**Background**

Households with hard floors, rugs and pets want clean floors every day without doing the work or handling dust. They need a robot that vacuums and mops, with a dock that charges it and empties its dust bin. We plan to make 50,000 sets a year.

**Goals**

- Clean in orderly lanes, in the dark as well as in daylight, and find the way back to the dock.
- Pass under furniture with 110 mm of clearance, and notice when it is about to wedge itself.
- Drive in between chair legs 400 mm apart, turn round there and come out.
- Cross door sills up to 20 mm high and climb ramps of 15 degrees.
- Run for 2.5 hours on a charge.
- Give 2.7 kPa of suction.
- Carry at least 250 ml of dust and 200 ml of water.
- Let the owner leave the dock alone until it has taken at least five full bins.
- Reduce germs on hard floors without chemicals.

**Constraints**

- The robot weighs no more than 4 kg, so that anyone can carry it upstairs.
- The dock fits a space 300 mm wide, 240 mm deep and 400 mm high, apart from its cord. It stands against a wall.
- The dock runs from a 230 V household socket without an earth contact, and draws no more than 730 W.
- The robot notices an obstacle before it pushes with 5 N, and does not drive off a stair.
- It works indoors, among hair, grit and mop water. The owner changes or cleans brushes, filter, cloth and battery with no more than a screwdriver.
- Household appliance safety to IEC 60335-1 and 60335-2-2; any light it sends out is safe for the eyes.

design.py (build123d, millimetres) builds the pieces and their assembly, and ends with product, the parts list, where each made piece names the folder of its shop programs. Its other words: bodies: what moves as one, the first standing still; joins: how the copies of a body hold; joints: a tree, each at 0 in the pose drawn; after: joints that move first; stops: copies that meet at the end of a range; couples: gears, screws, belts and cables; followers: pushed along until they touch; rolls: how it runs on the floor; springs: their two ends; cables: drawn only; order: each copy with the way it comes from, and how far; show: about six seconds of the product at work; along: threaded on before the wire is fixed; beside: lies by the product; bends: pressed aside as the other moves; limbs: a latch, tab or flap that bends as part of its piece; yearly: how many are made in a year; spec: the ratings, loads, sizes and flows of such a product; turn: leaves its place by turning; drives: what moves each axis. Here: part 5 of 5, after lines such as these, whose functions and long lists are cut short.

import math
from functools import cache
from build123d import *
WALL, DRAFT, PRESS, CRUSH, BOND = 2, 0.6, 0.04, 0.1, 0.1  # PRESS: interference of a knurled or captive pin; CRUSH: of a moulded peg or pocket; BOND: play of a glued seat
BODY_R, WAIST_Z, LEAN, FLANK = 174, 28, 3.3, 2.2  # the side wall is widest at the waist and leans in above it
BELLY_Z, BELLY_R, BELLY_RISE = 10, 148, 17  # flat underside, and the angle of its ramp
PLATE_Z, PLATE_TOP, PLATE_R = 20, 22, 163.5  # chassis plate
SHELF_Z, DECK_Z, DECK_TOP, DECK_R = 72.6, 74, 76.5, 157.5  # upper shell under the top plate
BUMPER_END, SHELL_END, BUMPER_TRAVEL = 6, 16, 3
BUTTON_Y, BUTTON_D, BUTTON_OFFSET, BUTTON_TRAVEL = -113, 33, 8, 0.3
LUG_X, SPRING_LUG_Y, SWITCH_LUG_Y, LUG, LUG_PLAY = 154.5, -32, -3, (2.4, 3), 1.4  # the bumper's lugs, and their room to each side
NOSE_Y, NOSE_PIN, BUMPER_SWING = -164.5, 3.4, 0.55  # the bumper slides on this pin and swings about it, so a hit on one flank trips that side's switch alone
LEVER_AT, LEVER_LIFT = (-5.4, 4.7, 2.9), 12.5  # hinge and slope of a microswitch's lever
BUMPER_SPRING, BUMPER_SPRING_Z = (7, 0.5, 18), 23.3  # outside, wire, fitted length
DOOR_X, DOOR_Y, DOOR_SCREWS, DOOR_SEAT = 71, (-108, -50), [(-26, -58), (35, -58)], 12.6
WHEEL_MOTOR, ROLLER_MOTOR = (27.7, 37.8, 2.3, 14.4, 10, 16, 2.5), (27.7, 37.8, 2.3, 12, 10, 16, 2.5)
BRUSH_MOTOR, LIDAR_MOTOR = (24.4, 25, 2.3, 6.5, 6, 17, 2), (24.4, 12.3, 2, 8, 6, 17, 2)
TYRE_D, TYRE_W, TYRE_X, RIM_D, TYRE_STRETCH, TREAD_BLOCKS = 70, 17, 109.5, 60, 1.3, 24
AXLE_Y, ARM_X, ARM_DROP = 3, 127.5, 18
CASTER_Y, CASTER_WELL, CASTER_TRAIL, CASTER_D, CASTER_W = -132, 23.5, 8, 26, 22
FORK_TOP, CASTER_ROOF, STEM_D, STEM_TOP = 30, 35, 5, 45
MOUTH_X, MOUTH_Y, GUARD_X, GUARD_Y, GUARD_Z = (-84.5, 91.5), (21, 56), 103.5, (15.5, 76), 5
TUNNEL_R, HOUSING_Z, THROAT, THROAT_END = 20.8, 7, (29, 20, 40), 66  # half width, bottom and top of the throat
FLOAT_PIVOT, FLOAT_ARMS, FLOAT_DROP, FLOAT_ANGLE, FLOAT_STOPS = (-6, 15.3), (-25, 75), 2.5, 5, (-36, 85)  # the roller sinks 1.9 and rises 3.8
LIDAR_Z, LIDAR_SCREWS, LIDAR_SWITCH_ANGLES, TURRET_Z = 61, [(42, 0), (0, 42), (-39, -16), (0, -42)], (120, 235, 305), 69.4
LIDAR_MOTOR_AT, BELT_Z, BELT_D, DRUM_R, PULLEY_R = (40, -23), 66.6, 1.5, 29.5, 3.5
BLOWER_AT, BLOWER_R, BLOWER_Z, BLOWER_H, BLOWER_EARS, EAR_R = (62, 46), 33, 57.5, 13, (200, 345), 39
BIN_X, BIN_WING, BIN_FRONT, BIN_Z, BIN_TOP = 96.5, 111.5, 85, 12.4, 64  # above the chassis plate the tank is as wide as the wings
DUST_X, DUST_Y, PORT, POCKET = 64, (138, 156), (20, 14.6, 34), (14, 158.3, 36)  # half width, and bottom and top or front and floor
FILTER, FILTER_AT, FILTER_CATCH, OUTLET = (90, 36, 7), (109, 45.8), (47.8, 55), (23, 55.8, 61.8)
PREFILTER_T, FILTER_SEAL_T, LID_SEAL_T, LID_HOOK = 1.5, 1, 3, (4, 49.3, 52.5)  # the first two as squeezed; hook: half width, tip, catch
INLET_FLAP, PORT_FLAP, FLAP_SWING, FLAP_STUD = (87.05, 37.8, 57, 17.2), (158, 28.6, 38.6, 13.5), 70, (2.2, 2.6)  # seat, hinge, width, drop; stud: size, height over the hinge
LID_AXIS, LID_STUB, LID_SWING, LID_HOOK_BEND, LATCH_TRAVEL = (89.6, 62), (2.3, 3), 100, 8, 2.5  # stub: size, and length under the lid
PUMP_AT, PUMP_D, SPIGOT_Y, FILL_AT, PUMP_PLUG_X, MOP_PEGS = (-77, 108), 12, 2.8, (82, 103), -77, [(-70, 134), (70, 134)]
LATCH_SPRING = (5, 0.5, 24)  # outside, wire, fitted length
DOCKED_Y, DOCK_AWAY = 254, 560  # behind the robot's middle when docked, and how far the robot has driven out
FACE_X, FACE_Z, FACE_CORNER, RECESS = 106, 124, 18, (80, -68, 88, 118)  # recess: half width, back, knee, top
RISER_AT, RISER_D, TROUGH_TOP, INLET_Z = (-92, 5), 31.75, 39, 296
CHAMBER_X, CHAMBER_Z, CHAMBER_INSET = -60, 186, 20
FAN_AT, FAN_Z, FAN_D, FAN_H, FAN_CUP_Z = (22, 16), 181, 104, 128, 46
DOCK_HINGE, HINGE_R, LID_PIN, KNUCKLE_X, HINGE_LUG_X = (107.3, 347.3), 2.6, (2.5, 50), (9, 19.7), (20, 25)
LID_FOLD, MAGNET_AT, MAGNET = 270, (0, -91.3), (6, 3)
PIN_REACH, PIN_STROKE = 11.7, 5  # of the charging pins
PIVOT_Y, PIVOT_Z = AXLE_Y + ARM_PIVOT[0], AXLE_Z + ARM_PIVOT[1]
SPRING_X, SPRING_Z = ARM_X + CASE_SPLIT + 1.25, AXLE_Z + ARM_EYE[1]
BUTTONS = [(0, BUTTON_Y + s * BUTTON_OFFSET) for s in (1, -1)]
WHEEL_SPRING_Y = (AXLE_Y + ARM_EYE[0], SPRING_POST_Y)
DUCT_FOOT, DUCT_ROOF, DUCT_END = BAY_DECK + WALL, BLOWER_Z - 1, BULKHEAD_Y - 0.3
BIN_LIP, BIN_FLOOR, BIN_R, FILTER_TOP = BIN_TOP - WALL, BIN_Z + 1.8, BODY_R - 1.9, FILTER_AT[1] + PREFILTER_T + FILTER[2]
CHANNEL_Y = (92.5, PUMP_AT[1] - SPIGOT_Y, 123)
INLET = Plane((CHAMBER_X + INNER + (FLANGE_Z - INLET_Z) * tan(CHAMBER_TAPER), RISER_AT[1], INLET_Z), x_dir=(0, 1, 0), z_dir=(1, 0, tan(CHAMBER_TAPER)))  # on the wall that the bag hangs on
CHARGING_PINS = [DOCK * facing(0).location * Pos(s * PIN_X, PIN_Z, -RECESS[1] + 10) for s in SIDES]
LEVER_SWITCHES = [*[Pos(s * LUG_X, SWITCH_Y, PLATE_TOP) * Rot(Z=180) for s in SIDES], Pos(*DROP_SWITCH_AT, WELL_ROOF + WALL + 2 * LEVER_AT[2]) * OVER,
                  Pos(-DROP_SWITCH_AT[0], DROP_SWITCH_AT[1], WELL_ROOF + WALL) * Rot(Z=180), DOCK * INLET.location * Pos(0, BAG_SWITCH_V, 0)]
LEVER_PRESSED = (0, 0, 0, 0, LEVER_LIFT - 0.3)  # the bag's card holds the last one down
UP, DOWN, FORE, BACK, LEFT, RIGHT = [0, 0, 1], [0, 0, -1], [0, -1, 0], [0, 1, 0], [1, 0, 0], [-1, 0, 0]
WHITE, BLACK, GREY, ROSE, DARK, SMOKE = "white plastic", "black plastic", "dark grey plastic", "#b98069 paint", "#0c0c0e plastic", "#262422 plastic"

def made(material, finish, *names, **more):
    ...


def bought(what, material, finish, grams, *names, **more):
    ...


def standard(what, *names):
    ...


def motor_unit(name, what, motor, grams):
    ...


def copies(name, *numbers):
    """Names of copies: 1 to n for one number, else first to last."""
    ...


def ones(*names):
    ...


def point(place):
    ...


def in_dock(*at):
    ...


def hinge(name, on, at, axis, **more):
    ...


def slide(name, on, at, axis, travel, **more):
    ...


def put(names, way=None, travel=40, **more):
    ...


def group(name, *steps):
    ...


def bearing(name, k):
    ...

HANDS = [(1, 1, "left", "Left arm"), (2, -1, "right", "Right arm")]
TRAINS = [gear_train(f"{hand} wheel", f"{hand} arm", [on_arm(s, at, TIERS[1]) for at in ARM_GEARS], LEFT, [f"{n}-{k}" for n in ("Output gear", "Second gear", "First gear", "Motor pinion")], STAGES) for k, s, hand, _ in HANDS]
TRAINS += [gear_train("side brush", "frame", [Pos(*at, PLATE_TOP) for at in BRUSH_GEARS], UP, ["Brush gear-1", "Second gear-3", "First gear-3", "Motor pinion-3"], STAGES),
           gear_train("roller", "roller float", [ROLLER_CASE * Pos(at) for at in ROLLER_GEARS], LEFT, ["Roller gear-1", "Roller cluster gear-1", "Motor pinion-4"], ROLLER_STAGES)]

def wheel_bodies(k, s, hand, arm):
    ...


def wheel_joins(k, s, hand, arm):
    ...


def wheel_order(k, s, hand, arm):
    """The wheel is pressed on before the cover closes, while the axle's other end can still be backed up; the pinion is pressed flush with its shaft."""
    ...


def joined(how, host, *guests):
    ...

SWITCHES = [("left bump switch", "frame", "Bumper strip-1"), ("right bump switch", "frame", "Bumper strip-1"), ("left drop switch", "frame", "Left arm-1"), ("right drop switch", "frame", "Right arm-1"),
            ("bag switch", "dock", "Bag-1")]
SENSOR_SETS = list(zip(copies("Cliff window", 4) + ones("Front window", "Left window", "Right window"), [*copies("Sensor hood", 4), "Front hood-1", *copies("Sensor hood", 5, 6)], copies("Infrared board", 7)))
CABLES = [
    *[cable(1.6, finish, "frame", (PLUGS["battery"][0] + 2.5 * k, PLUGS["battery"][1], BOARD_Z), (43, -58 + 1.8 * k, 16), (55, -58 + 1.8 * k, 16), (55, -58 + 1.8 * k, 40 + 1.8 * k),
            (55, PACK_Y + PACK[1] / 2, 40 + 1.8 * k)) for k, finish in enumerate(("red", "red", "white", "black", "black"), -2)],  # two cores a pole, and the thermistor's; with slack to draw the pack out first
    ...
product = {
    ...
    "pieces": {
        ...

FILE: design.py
        **made("foam", "dark grey foam", "Duct gasket", "Blower gasket", "Trough gasket", "Lid gasket", "Fan filter", "Bin seal", "Filter seal", "Prefilter"),
        **made("PVC", GREY, "Riser"),
        **made("free-cutting steel 11SMnPb30", "nickel", "Axle", "Caster stem"),
        **made("brass C360", "brass", "Lidar pulley"),
        **made("brass C260", "nickel", "Charge contact"),
        **made("stainless steel 304", "stainless steel", "Guard wire", "Wheel spring", "Bumper spring", "Latch spring"),
        **made("FR4", "green circuit board", "Main board", "Infrared board", "UV board", "Dock board", "Lamp board", "Lidar board", "Beacon board"),
        **motor_unit("Wheel motor", "brushed DC motor RS-385, 12 V, 9500 rpm, with Hall encoder and a knurled shaft 14.4 long", WHEEL_MOTOR, 80),
        **motor_unit("Roller motor", "brushed DC motor RS-385, 12 V, 9500 rpm, with a knurled shaft", ROLLER_MOTOR, 75),
        **motor_unit("Brush motor", "brushed DC can motor 24.4 x 25, 12 V, 9500 rpm, with a knurled shaft", BRUSH_MOTOR, 42),
        **motor_unit("Lidar motor", "brushed DC motor RF-300, 5 V, 4200 rpm", LIDAR_MOTOR, 21),
        **bought("brushless blower motor 14.4 V 30 W, 2700 Pa, with volute and driver", "PC-ABS and steel", WHITE, 95, "Blower"),
        **bought("brushless blower motor 14.4 V 30 W, 2700 Pa, with volute and driver", "PC-ABS and steel", BLACK, 25, "Blower impeller"),
        # The dock's fan is a 76 x 30 universal motor of 1200 g with a steel shroud and an aluminium impeller
        **bought("double insulated vacuum fan motor 230 V 700 W with thermal cut-out", "steel and copper", "zinc steel", 830, "Dock fan"),
        **bought("double insulated vacuum fan motor 230 V 700 W with thermal cut-out", "steel and copper", "aluminium", 510, "Dock fan rotor"),
        **bought("lithium-ion battery pack 14.8 V 5200 mAh, 4S2P 18650, with protection board and thermistor", "cells in a sleeve", "blue plastic", 410, "Battery"),
        **bought("laser triangulation module 5 V, class 1, with line sensor, coil rectifier and infrared data diode", "PC and glass", BLACK, 24, "Lidar optics"),
        **bought("induction coil 22 uH 1 W, sending, on a ferrite tube", "copper on ferrite", "copper", 5, "Lidar fixed coil"),
        **bought("induction coil 5 V 1 W, receiving", "copper", "copper", 3, "Lidar turning coil"),
        **bought("slotted photo-interrupter 3.3 V, gap 3, with logic output, on a three-core lead", "PC", BLACK, 0.4, "Index fork"),
        **bought("Hall switch 3.3 V, 3 mT, on a three-core lead", "epoxy", BLACK, 0.05, "Mop sensor"),
        **bought("vacuum switch 24 V 0.1 A, closing at 15 kPa", "pbt", BLACK, 4, "Vacuum switch"),
        **bought("pleated exhaust filter ring H11, 110 x 88 x 48, with foam rims", "paper", "white paper", 32, "Exhaust filter"),
        **bought("round drive belt 1.5 mm, endless, 205 long", "rubber", "orange rubber", 0.5, "Lidar belt"),
        **bought("lever microswitch D2F-FL, 1 A 125 V, 0.25 N", "pbt", BLACK, 0.5, "Microswitch"),
        **bought("lever microswitch D2F-FL, 1 A 125 V, 0.25 N", "stainless spring steel 301", "stainless steel", 0.1, "Microswitch lever"),
        **bought("tact switch 6 x 6 x 5, 24 V 50 mA", "pbt", BLACK, 0.2, "Key switch", "Key switch plunger"),
        **bought("sealed tact switch 6 x 6 x 5, 12 V 50 mA, with leads", "pbt", BLACK, 0.2, "Turret switch", "Turret switch plunger"),
        **bought("infrared receiver 38 kHz, 3.3 V", "epoxy", DARK, 0.4, "Dock receiver"),
        **bought("mylar voice speaker, 28 across, 8 ohm 0.5 W", "zinc steel", "zinc steel", 5.5, "Speaker"),
        **bought("micro diaphragm water pump 5 V 0.5 W, with check valves", "PPS and steel", WHITE, 12, "Pump"),
        **bought("spring pin connector, 2 poles, 1 A", "brass in nylon", "brass", 0.6, "Pump pins"),
        **bought("contact pad block, 2 poles, 1 A", "brass in nylon", "brass", 0.4, "Pump pads"),
        **bought("pleated HEPA filter H11, 90 x 36 x 7", "paper", "white paper", 7, "Filter"),
        **bought("nylon bristle bundle", "nylon bristles", "white", 0.4, "Tuft", flexible=True),
        **bought("tufted nylon bristle strip", "nylon bristles", "black", 2.5, "Bristle row", flexible=True),
        **bought("microfibre mop cloth with loop backing", "fabric", "light grey fabric", 18, "Mop cloth"),
        **bought("nonwoven dust bag 2 l with card collar", "fabric", "white fabric", 22, "Bag"),
        **bought("open frame power supply 230 V to 24 V, 1.25 A, 30 W", "circuit board", "green circuit board", 68, "Power supply"),
        **bought("spring-loaded charging pin 24 V 3 A", "brass", "nickel", 1.4, "Charging pin"),
        **bought("spring-loaded charging pin 24 V 3 A", "brass", "nickel", 0.8, "Charging pin plunger"),
        **bought("rubber grommet, blind, for an 8 mm hole, 8 x 5, 1.5 mm panel", "rubber", "black rubber", 0.52, "Grommet", flexible=True),
        **bought("rubber grommet, open, for an 8 mm hole, 8 x 4.8, 1.5 mm panel", "rubber", "black rubber", 0.5, "Fan grommet", flexible=True),
        **bought("strain relief bushing, hole 12 x 10.8, round cord 6", "pa6", BLACK, 1.56, "Strain relief"),
        **bought("moulded mains plug CEE 7/17, 250 V 10 A, with its two-core cord of 2 m", "PVC", WHITE, 145, "Mains plug"),
        **bought("sintered bronze bush 8 x 11 x 6", "sintered bronze", "bronze", 1.8, "Brush bush"),
        **standard("BEARING 686", "Wheel bearing inner", "Wheel bearing outer"),
        **standard("BEARING 688", "Roller bearing inner", "Roller bearing outer"),
        **standard("BEARING 6804", "Lidar bearing inner", "Lidar bearing outer"),
        **standard("ISO2338 2x14", "Gear pin"), **standard("ISO2338 2.5x30", "Caster axle"), **standard("MAGNET 6x3", "Lid magnet", "Mop magnet"),
        **bought("knurled steel pin 4 x 32", "steel", "steel", 3.1, "Arm pin"), **bought("knurled steel pin 2.5 x 50", "steel", "steel", 1.9, "Lid pin"),
        # The motors' screws carry a locking patch
        **standard("DIN6799 4", "Caster clip"), **standard("FOOT 10x3", "Foot"), **standard("ISO7045 M2.5x5", "Motor screw"), **standard("ISO7045 M2x4", "Small motor screw"),
        **standard("TAPPING 2.9x9.5", "Bottom screw", "Shell screw", "Dock board screw", "Face screw", "Chamber screw"), **standard("TAPPING 2.9x13", "Fan housing screw"),
        **standard("TAPPING 2.2x6.5", "Strip screw", "Door screw", "Board screw", "Arm screw", "Brush lid screw", "Brush screw", "Roller case screw", "Roller cover screw", "Optics screw", "Head screw",
                   "Lidar board screw", "Blower screw", "Duct screw", "Bin screw", "Cover screw"),
        **standard("TAPPING 2.2x5", "Contact screw"), **standard("TAPPING 2.2x16", "Lidar screw"),
    },
    "bodies": {
        "frame": ["Chassis-1"],
        "bumper": [*ones("Bumper", "Bumper strip", "Front rim", "Front window", "Left window", "Right window", "Front hood"), *copies("Infrared board", 5, 7), *copies("Sensor hood", 5, 6), *copies("Strip screw", 8)],
        "home key": ["Button-1", "Key switch plunger-1"], "power key": ["Button-2", "Key switch plunger-2"],
        **wheel_bodies(*HANDS[0]), **wheel_bodies(*HANDS[1]),
        "caster": ones("Caster fork", "Caster axle", "Caster stem", "Caster clip"), "caster wheel": ["Caster wheel-1"],
        "side brush": [*ones("Brush gear", "Side brush", "Brush screw"), *copies("Tuft", 3)],
        "side brush second gear": ["Second gear-3"], "side brush first gear": ["First gear-3"], "side brush motor": ["Brush motor shaft-1", "Motor pinion-3"],
        "roller float": [*ones("Roller housing", "Guard", "Scraper", "Roller cap", "Roller gear case", "Roller gear cover", "Roller motor", "Roller bearing outer"), "Roller bearing inner-2", "Gear pin-7",
                         *copies("Guard wire", 2), *copies("Motor screw", 5, 6), *copies("Roller case screw", 2), *copies("Roller cover screw", 3)],
        "roller": [*ones("Roller core", "Roller coupling", "Roller gear", "Roller bearing inner"), "Roller bearing outer-2", *copies("Roller blade", 2), *copies("Bristle row", 2)],
        "roller first gear": ["Roller cluster gear-1"], "roller motor": ["Roller motor shaft-1", "Motor pinion-4"],
        "lidar": [*ones("Lidar rotor", "Lidar head", "Lidar optics", "Lidar bearing inner", "Lidar turning coil"), *copies("Optics screw", 2), *copies("Head screw", 2)],
        "lidar motor": ones("Lidar motor shaft", "Lidar pulley"), "turret": [*ones("Turret", "Turret cap"), *copies("Turret switch plunger", 3)], "blower": ["Blower impeller-1"],
        "bin": [*ones("Bin", "Drip plate", "Tank top", "Fill plug", "Port flap", "Inlet flap", "Pump", "Pump pads", "Latch spring"), *copies("Bin screw", 5)],
        "bin lid": ones("Bin lid", "Bin seal", "Filter seal", "Filter", "Prefilter", "Filter clamp"), "bin latch": ["Bin latch-1"],
        "dock": [*ones("Dock base", "Duct cover", "Docking face", "Dock mouth", "Trough gasket", "Dock shell", "Display", "Lamp board", "Bag chamber", "Bag holder", "Grommet", "Lid pin", "Lid magnet", "Fan housing", "Fan mount", "Fan seal",
                       "Dock fan", "Fan filter", "Riser", "Elbow", "Power supply", "Dock board", "Strain relief", "Mains plug", "Mop plate", "Mop cloth", "Mop magnet",
                       "Beacon hood", "Beacon board", "Vacuum switch", "Partition", "Fan grommet", "Exhaust filter"),
                 "Microswitch-5", *copies("Charging pin", 2), *copies("Foot", 4), *copies("Cover screw", 4), *copies("Dock board screw", 8),
                 *copies("Face screw", 2), *copies("Fan housing screw", 3), *copies("Chamber screw", 4)],
        "dock lid": [*ones("Dock lid", "Lid gasket"), "Lid magnet-2"], "left pin": ["Charging pin plunger-1"], "right pin": ["Charging pin plunger-2"], "dock fan": ["Dock fan rotor-1"], "bag": ["Bag-1"],
        **{name: [f"Microswitch lever-{k + 1}"] for k, (name, *_) in enumerate(SWITCHES)},
    },
    "joins": [
        *wheel_joins(*HANDS[0]), *wheel_joins(*HANDS[1]),
        *joined("press", "Chassis-1", "Gear pin-5", "Gear pin-6", "Brush bush-1"),  # every gear pin and the bush are also shut in at both ends
        *joined("press", "Chassis-1", "Mop sensor-1", *copies("Microswitch", 4)), *joined("glue", "Chassis-1", "Speaker-1", "Bellows-1", "Pump pins-1"),
        *joined("glue", "Upper shell-1", "Top plate-1", "Rear rim-1", *copies("Dock receiver", 2)),
        *joined("glue", "Bumper-1", *ones("Front rim", "Front window", "Left window", "Right window")),
        *joined("glue", "Bottom cover-1", *copies("Cliff window", 4)),
        *[[board_copy, host, "press"] for host, _, board_copy in SENSOR_SETS],  # each board shuts its hood in
        *joined("solder", "Main board-1", *copies("Key switch", 2)),
        ["Caster axle-1", "Caster fork-1", "snap"], ["Caster stem-1", "Caster fork-1", "press"],
        ["Motor pinion-3", "Brush motor shaft-1", "press"], ["Motor pinion-4", "Roller motor shaft-1", "press"], ["Lidar pulley-1", "Lidar motor shaft-1", "glue"],
        *joined("overmould", "Side brush-1", *copies("Tuft", 3)),
        ["Guard-1", "Roller housing-1", "snap"], ["Scraper-1", "Guard-1", "press"], *joined("glue", "Guard-1", *copies("Guard wire", 2)),
        *joined("overmould", "Roller core-1", *copies("Roller blade", 2)), *joined("glue", "Roller core-1", *copies("Bristle row", 2), "Roller coupling-1"), ["Roller bearing outer-2", "Roller core-1", "press"],
        ["Gear pin-7", "Roller gear case-1", "press"], ["Roller bearing outer-1", "Roller gear case-1", "press"], ["Roller bearing inner-1", "Roller gear-1", "press"], ["Roller bearing inner-2", "Roller cap-1", "press"],
        ["Lidar bearing inner-1", "Lidar rotor-1", "press"], ["Lidar turning coil-1", "Lidar rotor-1", "glue"], *joined("press", "Lidar base-1", "Lidar bearing outer-1", "Index fork-1"),
        *joined("glue", "Lidar base-1", "Lidar fixed coil-1", *copies("Turret switch", 3)), ["Turret cap-1", "Turret-1", "glue"],
        *joined("glue", "Inlet duct-1", "Duct gasket-1", "Blower gasket-1"), ["Exhaust duct-1", "Blower-1", "press"],
        *joined("weld", "Bin-1", "Tank top-1", "Drip plate-1"), *joined("glue", "Bin-1", "Pump pads-1", "Pump-1"), ["Fill plug-1", "Tank top-1", "press"], ["Filter clamp-1", "Bin lid-1", "snap"],
        *joined("snap", "Bin-1", "Port flap-1", "Inlet flap-1"), ["Bin seal-1", "Bin lid-1", "glue"], ["Filter seal-1", "Filter-1", "glue"], ["Mop magnet-1", "Mop plate-1", "glue"],
        ["Mop cloth-1", "Mop plate-1", "sew"],  # by hook-and-loop tape, so that it comes off to be washed
        *joined("glue", "Dock base-1", "Riser-1", *copies("Foot", 4)), ["Strain relief-1", "Dock base-1", "snap"],
        *joined("glue", "Docking face-1", "Dock mouth-1", "Trough gasket-1", *copies("Charging pin", 2)), ["Display-1", "Dock shell-1", "glue"], ["Lamp board-1", "Display-1", "glue"],
        *joined("glue", "Bag chamber-1", "Bag holder-1", "Microswitch-5", "Lid magnet-1"), ["Grommet-1", "Bag chamber-1", "snap"], *joined("press", "Bag chamber-1", "Lid pin-1", "Fan filter-1", "Vacuum switch-1"),
        ["Elbow-1", "Bag chamber-1", "snap"], ["Elbow-1", "Riser-1", "press"], ["Beacon board-1", "Docking face-1", "press"], ["Fan grommet-1", "Partition-1", "snap"],
        *joined("glue", "Dock lid-1", "Lid gasket-1", "Lid magnet-2"), *joined("press", "Dock fan-1", "Fan seal-1", "Fan mount-1"), *joined("press", "Fan housing-1", "Fan mount-1", "Exhaust filter-1", "Partition-1"),
    ],
    "joints": [
        {"name": "bumper", "type": "turn-slide", "on": "frame", "moves": "bumper", "at": [0, NOSE_Y, PLATE_Z], "axis": BACK, "about": UP,
         "range": {"slide": [0, BUMPER_TRAVEL], "turn": [-BUMPER_SWING, BUMPER_SWING]}, "after": {"bumper.slide": BUMPER_TRAVEL / 2}},
        *[slide(name, "frame", (*at, DECK_Z - 5), DOWN, BUTTON_TRAVEL, holds_by=[f"Key switch plunger-{k}", f"Key switch-{k}"]) for k, name, at in zip((1, 2), ("home key", "power key"), BUTTONS)],
        slide("turret", "frame", (0, 0, TURRET_Z), DOWN, BUTTON_TRAVEL, holds_by=ones("Turret switch plunger", "Turret switch")),
        *[hinge(f"{hand} arm", "frame", (s * TYRE_X, PIVOT_Y, PIVOT_Z), RIGHT, range=[0, ARM_DROP], lifted=True) for _, s, hand, _ in HANDS],
        hinge("roller float", "frame", (0, *FLOAT_PIVOT), LEFT, range=[-FLOAT_DROP, FLOAT_ANGLE], lifted=True, holds_by="load"),  # it rides on the floor, on its bristles and its scraper
        *[joint for joints, _ in TRAINS for joint in joints],
        hinge("caster", "frame", (0, CASTER_Y, CASTER_ROOF), UP), hinge("caster wheel", "caster", (0, CASTER_Y - CASTER_TRAIL, CASTER_D / 2), LEFT),
        hinge("lidar", "frame", (0, 0, LIDAR_Z), UP), hinge("lidar motor", "frame", (*LIDAR_MOTOR_AT, LIDAR_Z), UP), hinge("blower", "frame", (*BLOWER_AT, BLOWER_Z + BLOWER_H), UP),
        slide("bin", "frame", (0, BIN_FRONT, PLATE_TOP), BACK, 100, comes_out=True, after={"bin latch": LATCH_TRAVEL}),
        slide("bin latch", "bin", (0, POCKET[1] + 5, BIN_LIP), DOWN, LATCH_TRAVEL),
        hinge("bin lid", "bin", (0, *LID_AXIS), LEFT, range=[0, LID_SWING], after={"bin latch": LATCH_TRAVEL, "bin": 100, "lid hook": LID_HOOK_BEND}, holds_by=ones("Bin lid", "Bin")),
        # Nothing joins the dock to the robot: this slide is the distance that the robot has driven, docked at its low end
        {**slide("dock", "frame", in_dock(0, 0, 0), BACK, 0, loose=True), "range": [-DOCK_AWAY, 600]},
        *[slide(f"{hand} pin", "dock", point(place), BACK, PIN_STROKE, holds_by=[f"Charging pin plunger-{k}", f"Charging pin-{k}"]) for (k, _, hand, _), place in zip(HANDS, CHARGING_PINS)],
        # The magnets hold the lid shut; open, it leans on the wall behind the dock at about 100 degrees, or hangs down its back
        hinge("dock lid", "dock", in_dock(0, *DOCK_HINGE), RIGHT, range=[0, LID_FOLD], holds_by="hand"), hinge("dock fan", "dock", in_dock(*FAN_AT, FAN_Z), UP),
        slide("bag", "dock", in_dock(*INLET.origin), list(INLET.y_dir), 150, comes_out=True, after={"dock lid": 100}, holds_by="hand"),  # shut, the lid holds its card down
        *[hinge(name, on, point(place * Pos(LEVER_AT)), list(-Plane(place).z_dir), range=[-pressed, LEVER_LIFT - pressed]) for (name, on, _), place, pressed in zip(SWITCHES, LEVER_SWITCHES, LEVER_PRESSED)],
    ],
    "limbs": [
        {"name": "lid hook", "of": "Bin lid-1", "box": [[-LID_HOOK[0] - 1, DUST_Y[1] - 2, LID_HOOK[1] - 1], [LID_HOOK[0] + 1, DUST_Y[1] + 2, BIN_LIP - 0.2]], "at": [0, DUST_Y[1] - 0.4, BIN_LIP - 0.2], "axis": RIGHT,
         "range": [0, LID_HOOK_BEND]},
        *[{"name": name.lower(), "of": f"{name}-1", "box": [[-width, y - 1, z - drop - 1], [width, y + 2, z]], "at": [0, y + 0.35, z], "axis": LEFT, "range": [0, FLAP_SWING]}
          for name, (y, z, width, drop) in (("Inlet flap", INLET_FLAP), ("Port flap", PORT_FLAP))],  # the blower opens the one, the dock's fan the other
    ],
    "stops": [*[{"joint": f"{hand} arm", "at": at, "between": [f"{piece}-1", "Chassis-1"]} for *_, hand, arm in HANDS for at, piece in ((0, arm), (ARM_DROP, f"{arm} cover"))],
              *[{"joint": "bumper.slide", "at": BUMPER_TRAVEL, "between": [piece, "Chassis-1"]} for piece in ones("Bumper", "Bumper strip")],
              *[{"joint": "roller float", "at": at, "between": ones("Roller housing", piece)} for at, piece in ((-FLOAT_DROP, "Bottom cover"), (FLOAT_ANGLE, "Chassis"))],
              {"joint": "dock lid", "at": LID_FOLD, "between": ["Dock lid-1", "Dock shell-1"]}],
    "followers": [*[{"joint": name, "between": [f"Microswitch lever-{k + 1}", cam], "toward": -1} for k, (name, _, cam) in enumerate(SWITCHES)],
                  *[{"joint": f"{hand} pin", "between": [f"Charging pin plunger-{k}", f"Charge contact-{3 - k}"], "toward": -1} for k, _, hand, _ in HANDS]],
    "couples": [*[couple for _, couples in TRAINS for couple in couples], {"follows": "lidar motor", "drive": "lidar", "between": ["Lidar pulley-1", "Lidar rotor-1"], "belt": "Lidar belt-1"}],

    # Torques: the motor's, at best efficiency and at the current limit listed with the cables, times the ratio and 0.9 a stage
    "drives": [
        *[{"joint": f"{hand} wheel", "by": [f"Wheel motor-{k}", f"Wheel motor shaft-{k}"], "rated": 0.32, "peak": 0.66, "speed": 800} for k, _, hand, _ in HANDS],
        {"joint": "side brush", "by": ones("Brush motor", "Brush motor shaft"), "rated": 0.08, "peak": 0.18, "speed": 830},
        {"joint": "roller", "by": ones("Roller motor", "Roller motor shaft"), "rated": 0.044, "peak": 0.12, "speed": 6900},
        {"joint": "lidar", "by": ones("Lidar motor", "Lidar motor shaft"), "rated": 0.0035, "peak": 0.015, "speed": 1800},
        {"joint": "blower", "by": ones("Blower", "Blower impeller"), "rated": 0.012, "peak": 0.02, "speed": 108000},
        {"joint": "dock fan", "by": ones("Dock fan", "Dock fan rotor"), "rated": 0.12, "peak": 0.4, "speed": 190000},
    ],
    "rolls": {"along": FORE, "wheels": [["left wheel", "Tyre-1"], ["right wheel", "Tyre-2"], ["caster wheel", "Caster wheel-1"]]},
    "springs": [
        *[{"copy": f"Wheel spring-{k}", "from": [f"{hand} arm", [s * SPRING_X, WHEEL_SPRING_Y[0], SPRING_Z]], "to": ["frame", [s * SPRING_X, WHEEL_SPRING_Y[1], SPRING_Z]]} for k, s, hand, _ in HANDS],
        *[{"copy": f"Bumper spring-{k}", "from": ["bumper", [s * LUG_X, SPRING_LUG_Y + LUG[1], BUMPER_SPRING_Z]], "to": ["frame", [s * LUG_X, SPRING_LUG_Y + LUG[1] + BUMPER_SPRING[2], BUMPER_SPRING_Z]]} for k, s, *_ in HANDS],
        {"copy": "Latch spring-1", "from": ["bin", [0, POCKET[1] + 5, POCKET[2]]], "to": ["bin latch", [0, POCKET[1] + 5, POCKET[2] + LATCH_SPRING[2]]]},
    ],
    "bends": [["Bellows-1", "Roller housing-1"], ["Bellows-1", "Bin-1"], ["Dock mouth-1", "Bin-1"], ["Bin seal-1", "Bin-1"], ["Bin seal-1", "Tank top-1"], ["Elbow-1", "Bag-1"]],
    "beside": ones("Mop plate", "Mop cloth", "Mop magnet"),
    # Robot. VBAT: 14.8 V from the pack, through a 5 A fuse and a P-MOSFET that the power key turns on and the controller holds; off, the board draws 2 uA. +5V: 3 A buck, from VBAT or the dock. +3V3: 0.8 A, from +5V.
    #   Either key or a drop switch makes the controller stop the drives; a drop switch also cuts the UV.
    #   wheels: DRV8870 each, 1.5 A limit, Hall encoders to timer inputs (leads "wheel"); roller and side brush: AO3400 on VBAT, cut at 2 A and 0.5 A by shunt and ADC ("roller", "side brush")
    #   blower: its own driver on VBAT, 2 A, with PWM and tacho ("blower"); lidar motor and pump: AO3400 on +5V, 0.1 A ("lidar motor", "pump"); UV diodes: AO3400 on VBAT ("UV")
    #   lidar board: +5V, 0.3 A; it drives the fixed coil, the optics rectify what the turning coil takes up, and send the ranges down the axis as light ("lidar"); index fork: +3V3 to a digital input ("index")
    #   cliff, wall and front boards: +3V3 to ADC inputs; an AO3400 pulses their emitters, 30 mA each, and the dark reading is taken from the lit one (leads of those names)
    #   bump, drop and turret switches, the mop's Hall switch and the dock receivers: digital inputs; the bin is sensed through its pump's winding; speaker: PAM8302 on +5V; charging contacts: 24 V 1 A into the charger ("charge")
    # Dock, class II. 230 V from the cord, T5A fuse: fan 3 A through the relay ("fan"), and the supply ("supply in"), which gives 24 V 1.25 A ("supply out") and through a buck 5 V 0.2 A
    #   charging pins: AO3401 on 24 V ("pins"); left, middle and right beams, each with its own code: controller pins, 20 mA ("beacon"); lamps, and through the lamp board the bag and vacuum switches: controller pins ("lamps")
    "cables": CABLES,
    "order": [
        put("Chassis-1"), put(copies("Gear pin", 5, 6), UP), put("Brush bush-1", UP), put("Brush gear-1", UP), put("Second gear-3", UP), put("First gear-3", UP),
        group("brush drive", put("Brush gear lid-1"), put(ones("Brush motor", "Brush motor shaft"), UP), put(copies("Small motor screw", 2), DOWN), put("Motor pinion-3", DOWN)),
        put("@brush drive", UP), put(copies("Brush lid screw", 3), UP),
        *[put([f"Microswitch-{k}", f"Microswitch lever-{k}"], UP) for k in range(1, 5)], put(ones("Speaker", "Pump pins", "Mop sensor"), UP),
        *wheel_order(*HANDS[0]), *wheel_order(*HANDS[1]),
        group("caster", put("Caster fork-1"), put("Caster stem-1", UP), group("caster wheel", put("Caster wheel-1"), put("Caster axle-1", LEFT)), put("@caster wheel", DOWN)),
        put("@caster", DOWN), put("Caster clip-1", RIGHT, 12),
        group("roller drive", put("Roller gear case-1"), put(bearing("Roller", 1), RIGHT), put(ones("Roller motor", "Roller motor shaft"), LEFT), put(copies("Motor screw", 5, 6), RIGHT),
              put("Motor pinion-4", RIGHT), put("Gear pin-7", RIGHT)),
        group("roller housing", put("Roller housing-1"), put("@roller drive", RIGHT, 60), put(copies("Roller case screw", 2), RIGHT), put("Roller gear-1", RIGHT), put("Roller cluster gear-1", RIGHT),
              put("Roller gear cover-1", RIGHT), put(copies("Roller cover screw", 3), RIGHT)),
        put("@roller housing", DOWN, 70), put("Bellows-1", BACK),
        group("inlet duct", put("Inlet duct-1"), put("Duct gasket-1", BACK), put("Blower gasket-1", UP)), put("@inlet duct", UP), put("Duct screw-1", UP),
        group("blower", put(ones("Blower", "Blower impeller")), put("Exhaust duct-1", LEFT)), put("@blower", UP, 50), put(copies("Blower screw", 2), UP),
        group("main board", put("Main board-1"), *[put([f"Key switch-{k}", f"Key switch plunger-{k}"], UP) for k in (1, 2)]), put("@main board", UP), put(copies("Board screw", 5), UP),
        group("lidar head", put("Lidar rotor-1"), put("Lidar turning coil-1", DOWN), put("Lidar optics-1", UP), put(copies("Optics screw", 2), UP)),
        group("lidar", put("Lidar base-1"), put(bearing("Lidar", 1), UP), put("Lidar fixed coil-1", UP), put(ones("Index fork", "Lidar board"), DOWN), put(copies("Lidar board screw", 2), DOWN),
              put(ones("Lidar motor", "Lidar motor shaft"), DOWN),
              *[put([f"Turret switch-{k}", f"Turret switch plunger-{k}"], UP) for k in (1, 2, 3)],
              put(copies("Small motor screw", 3, 4), UP), put("Lidar pulley-1", UP), put("@lidar head", UP), put("Lidar belt-1", in_place="wound"), put("Lidar head-1", UP), put(copies("Head screw", 2), UP)),
        put("@lidar", UP), put(copies("Lidar screw", 4), UP), group("turret", put("Turret-1"), put("Turret cap-1", UP)), put("@turret", UP),
        group("filter", put("Filter-1"), put("Filter seal-1", UP)),
        group("bin lid", put("Bin lid-1"), put("Bin seal-1", DOWN), put("@filter", DOWN), put("Prefilter-1", DOWN), put("Filter clamp-1", DOWN)),
        group("bin", put("Bin-1"), put("Drip plate-1", DOWN), put(copies("Bin screw", 5), DOWN), put(ones("Pump", "Pump pads", "Latch spring"), UP, 60), put("Bin latch-1", UP),
              put("Inlet flap-1", path=[[0, 8, 0], [0, 0, 50]]), put("@bin lid", UP), put("Tank top-1", UP), put("Fill plug-1", UP), put("Port flap-1", BACK)),
        put("@bin", BACK, 110),
        # Every lead is plugged into the main board before the shell closes; those for the bumper and the belly hang out, and are plugged into their boards as these arrive
        group("upper shell", put("Upper shell-1"), put(copies("Charge contact", 2) + copies("Dock receiver", 2), DOWN, 60), put(copies("Contact screw", 2), DOWN, 60), put("Rear rim-1", UP)),
        put("@upper shell", UP, 90), put(copies("Shell screw", 6), DOWN, 60), put("Button-1", UP), put("Button-2", UP),
        group("bumper", put("Bumper-1"), *[put(copy, way) for parts, way in zip(SENSOR_SETS[4:], (BACK, RIGHT, LEFT)) for copy in parts], put("Front rim-1", UP)),
        put("@bumper", FORE, 200), put("Top plate-1", UP), put(copies("Bumper spring", 2), DOWN), put("Bumper strip-1", DOWN), put(copies("Strip screw", 8), DOWN),
        group("bottom cover", put("Bottom cover-1"), put(copies("Cliff window", 4), UP), put(copies("Sensor hood", 4), UP), put(copies("Infrared board", 4), UP), put("UV cover-1", UP), put("UV board-1", UP)),
        put("@bottom cover", DOWN), put(copies("Bottom screw", 8), DOWN), put("Battery-1", DOWN, 60),
        put("Battery door-1", turn={"at": [0, DOOR_Y[0], BELLY_Z + WALL], "axis": LEFT, "angle": -8}, path=[[0, 4, -0.56], [0, 0, -30]]), put(copies("Door screw", 2), DOWN),
        group("roller", put("Roller core-1"), put(copies("Roller blade", 2), in_place="poured"), put("Bristle row-1", [0, -1, 1]), put("Bristle row-2", [0, 1, -1]), put("Roller coupling-1", RIGHT),
              put(bearing("Roller", 2), LEFT), put("Roller cap-1", LEFT)),
        put("@roller", path=[[6.7, 0, 0], [0, 0, -50]]), group("guard", put("Guard-1"), put("Scraper-1", DOWN), put(copies("Guard wire", 2), DOWN)), put("@guard", DOWN),
        group("side brush", put(copies("Tuft", 3)), put("Side brush-1", in_place="poured")), put("@side brush", DOWN), put("Brush screw-1", DOWN),
        group("docking face", put("Docking face-1"), put("Dock mouth-1", FORE), *[put([f"Charging pin-{k}", f"Charging pin plunger-{k}"], FORE) for k in (1, 2)],
              put(ones("Beacon hood", "Trough gasket"), BACK), put("Beacon board-1", BACK)),
        group("fan", put(ones("Dock fan", "Dock fan rotor")), put("Fan mount-1", DOWN), put("Fan seal-1", UP)),
        # The fan's and the lamps' leads are threaded through this unit on the bench, and plugged into the dock board through the open top of the base before it is lowered
        group("partition", put("Partition-1"), put("Fan grommet-1", UP)),
        group("fan unit", put("Fan housing-1"), put("@partition", DOWN), put("Exhaust filter-1", UP, 140), put("@fan", UP, 150)),
        group("dock shell", put("Dock shell-1"), put("Display-1", BACK), put("Lamp board-1", BACK)),
        group("bag chamber", put("Bag chamber-1"), put(ones("Elbow", "Grommet", "Vacuum switch"), RIGHT), put("Lid magnet-1", UP), put("Bag holder-1", LEFT, 20),
              put(["Microswitch-5", "Microswitch lever-5"], LEFT, 20), put("Fan filter-1", UP, 170)),
        group("dock lid", put("Dock lid-1"), put(["Lid gasket-1", "Lid magnet-2"], DOWN)),
        group("dock", put("Dock base-1"), put(["Duct cover-1", *copies("Foot", 4)], DOWN), put(copies("Cover screw", 4), DOWN), put("Strain relief-1", BACK), put(ones("Power supply", "Dock board"), UP, 170),
              put(copies("Dock board screw", 8), UP, 170), put("@docking face", FORE, 60), put(copies("Face screw", 2), UP, 140), put("@fan unit", UP, 140),
              put(copies("Fan housing screw", 3), DOWN, 60), put("Riser-1", UP, 160), put("@dock shell", UP, 120), put("@bag chamber", UP, 170), put(copies("Chamber screw", 4), UP, 170),
              put("Bag-1", UP, 160), put("@dock lid", UP), put("Lid pin-1", LEFT, 60), put("Mains plug-1", UP)),
        put("@dock", BACK), group("mop", put("Mop plate-1"), put("Mop magnet-1", UP), put("Mop cloth-1", DOWN)), put("@mop", UP),
    ],
    "show": [
        {"move": {"roll": 250, "dock": 250, "side brush": 1080, "roller": 1440, "lidar": 1080, "blower": 3600, "inlet flap": FLAP_SWING}, "seconds": 2, "steady": True},
        {"move": {"bumper.slide": BUMPER_TRAVEL, "lidar": 1200}, "seconds": 0.3, "steady": True},
        {"move": {"bumper.slide": 0, "inlet flap": 0, "roll": -DOCK_AWAY, "dock": -DOCK_AWAY, "lidar": 2520}, "seconds": 2.5, "steady": True},
        {"move": {"dock fan": 3600, "port flap": FLAP_SWING}, "seconds": 0.6, "steady": True},
        {"move": {"port flap": 0, "dock lid": 100}, "seconds": 1},
    ],
    "spec": {"grams": 7600, "volts": 230, "watts": 730, "run_hours": 2.5, "flows": [  # each runs up to a filter, a fan or the pump
        {"of": "air", "bar": 0.027, "in": [10, MOUTH_Y[1] - 5, GUARD_Z + 5], "out": [0, FILTER_AT[0], THROAT[1] + 5], "open": {"inlet flap": FLAP_SWING}, "bore": 10},
        {"of": "air", "bar": 0.2, "in": [0, DUST_Y[0], WAIST_Z - 5], "out": [0, BIN_R - 1, PORT[1] + 4], "open": {"port flap": FLAP_SWING}, "bore": 6},
        {"of": "air", "bar": 0.027, "in": [0, FILTER_AT[0], OUTLET[1] + 3], "out": [*BLOWER_AT, DUCT_FOOT + 3], "bore": 5},
        {"of": "air", "bar": 0.2, "in": in_dock(0, RECESS[1] - 6, (PORT[1] + PORT[2]) / 2), "out": in_dock(CHAMBER_X - 4, RISER_AT[1], INLET_Z), "bore": 15},
        {"of": "water", "bar": 0.005, "in": [*FILL_AT, BIN_LIP - 10], "out": [PUMP_AT[0], CHANNEL_Y[1], BIN_Z - 0.5], "bore": 1},
    ]},
}
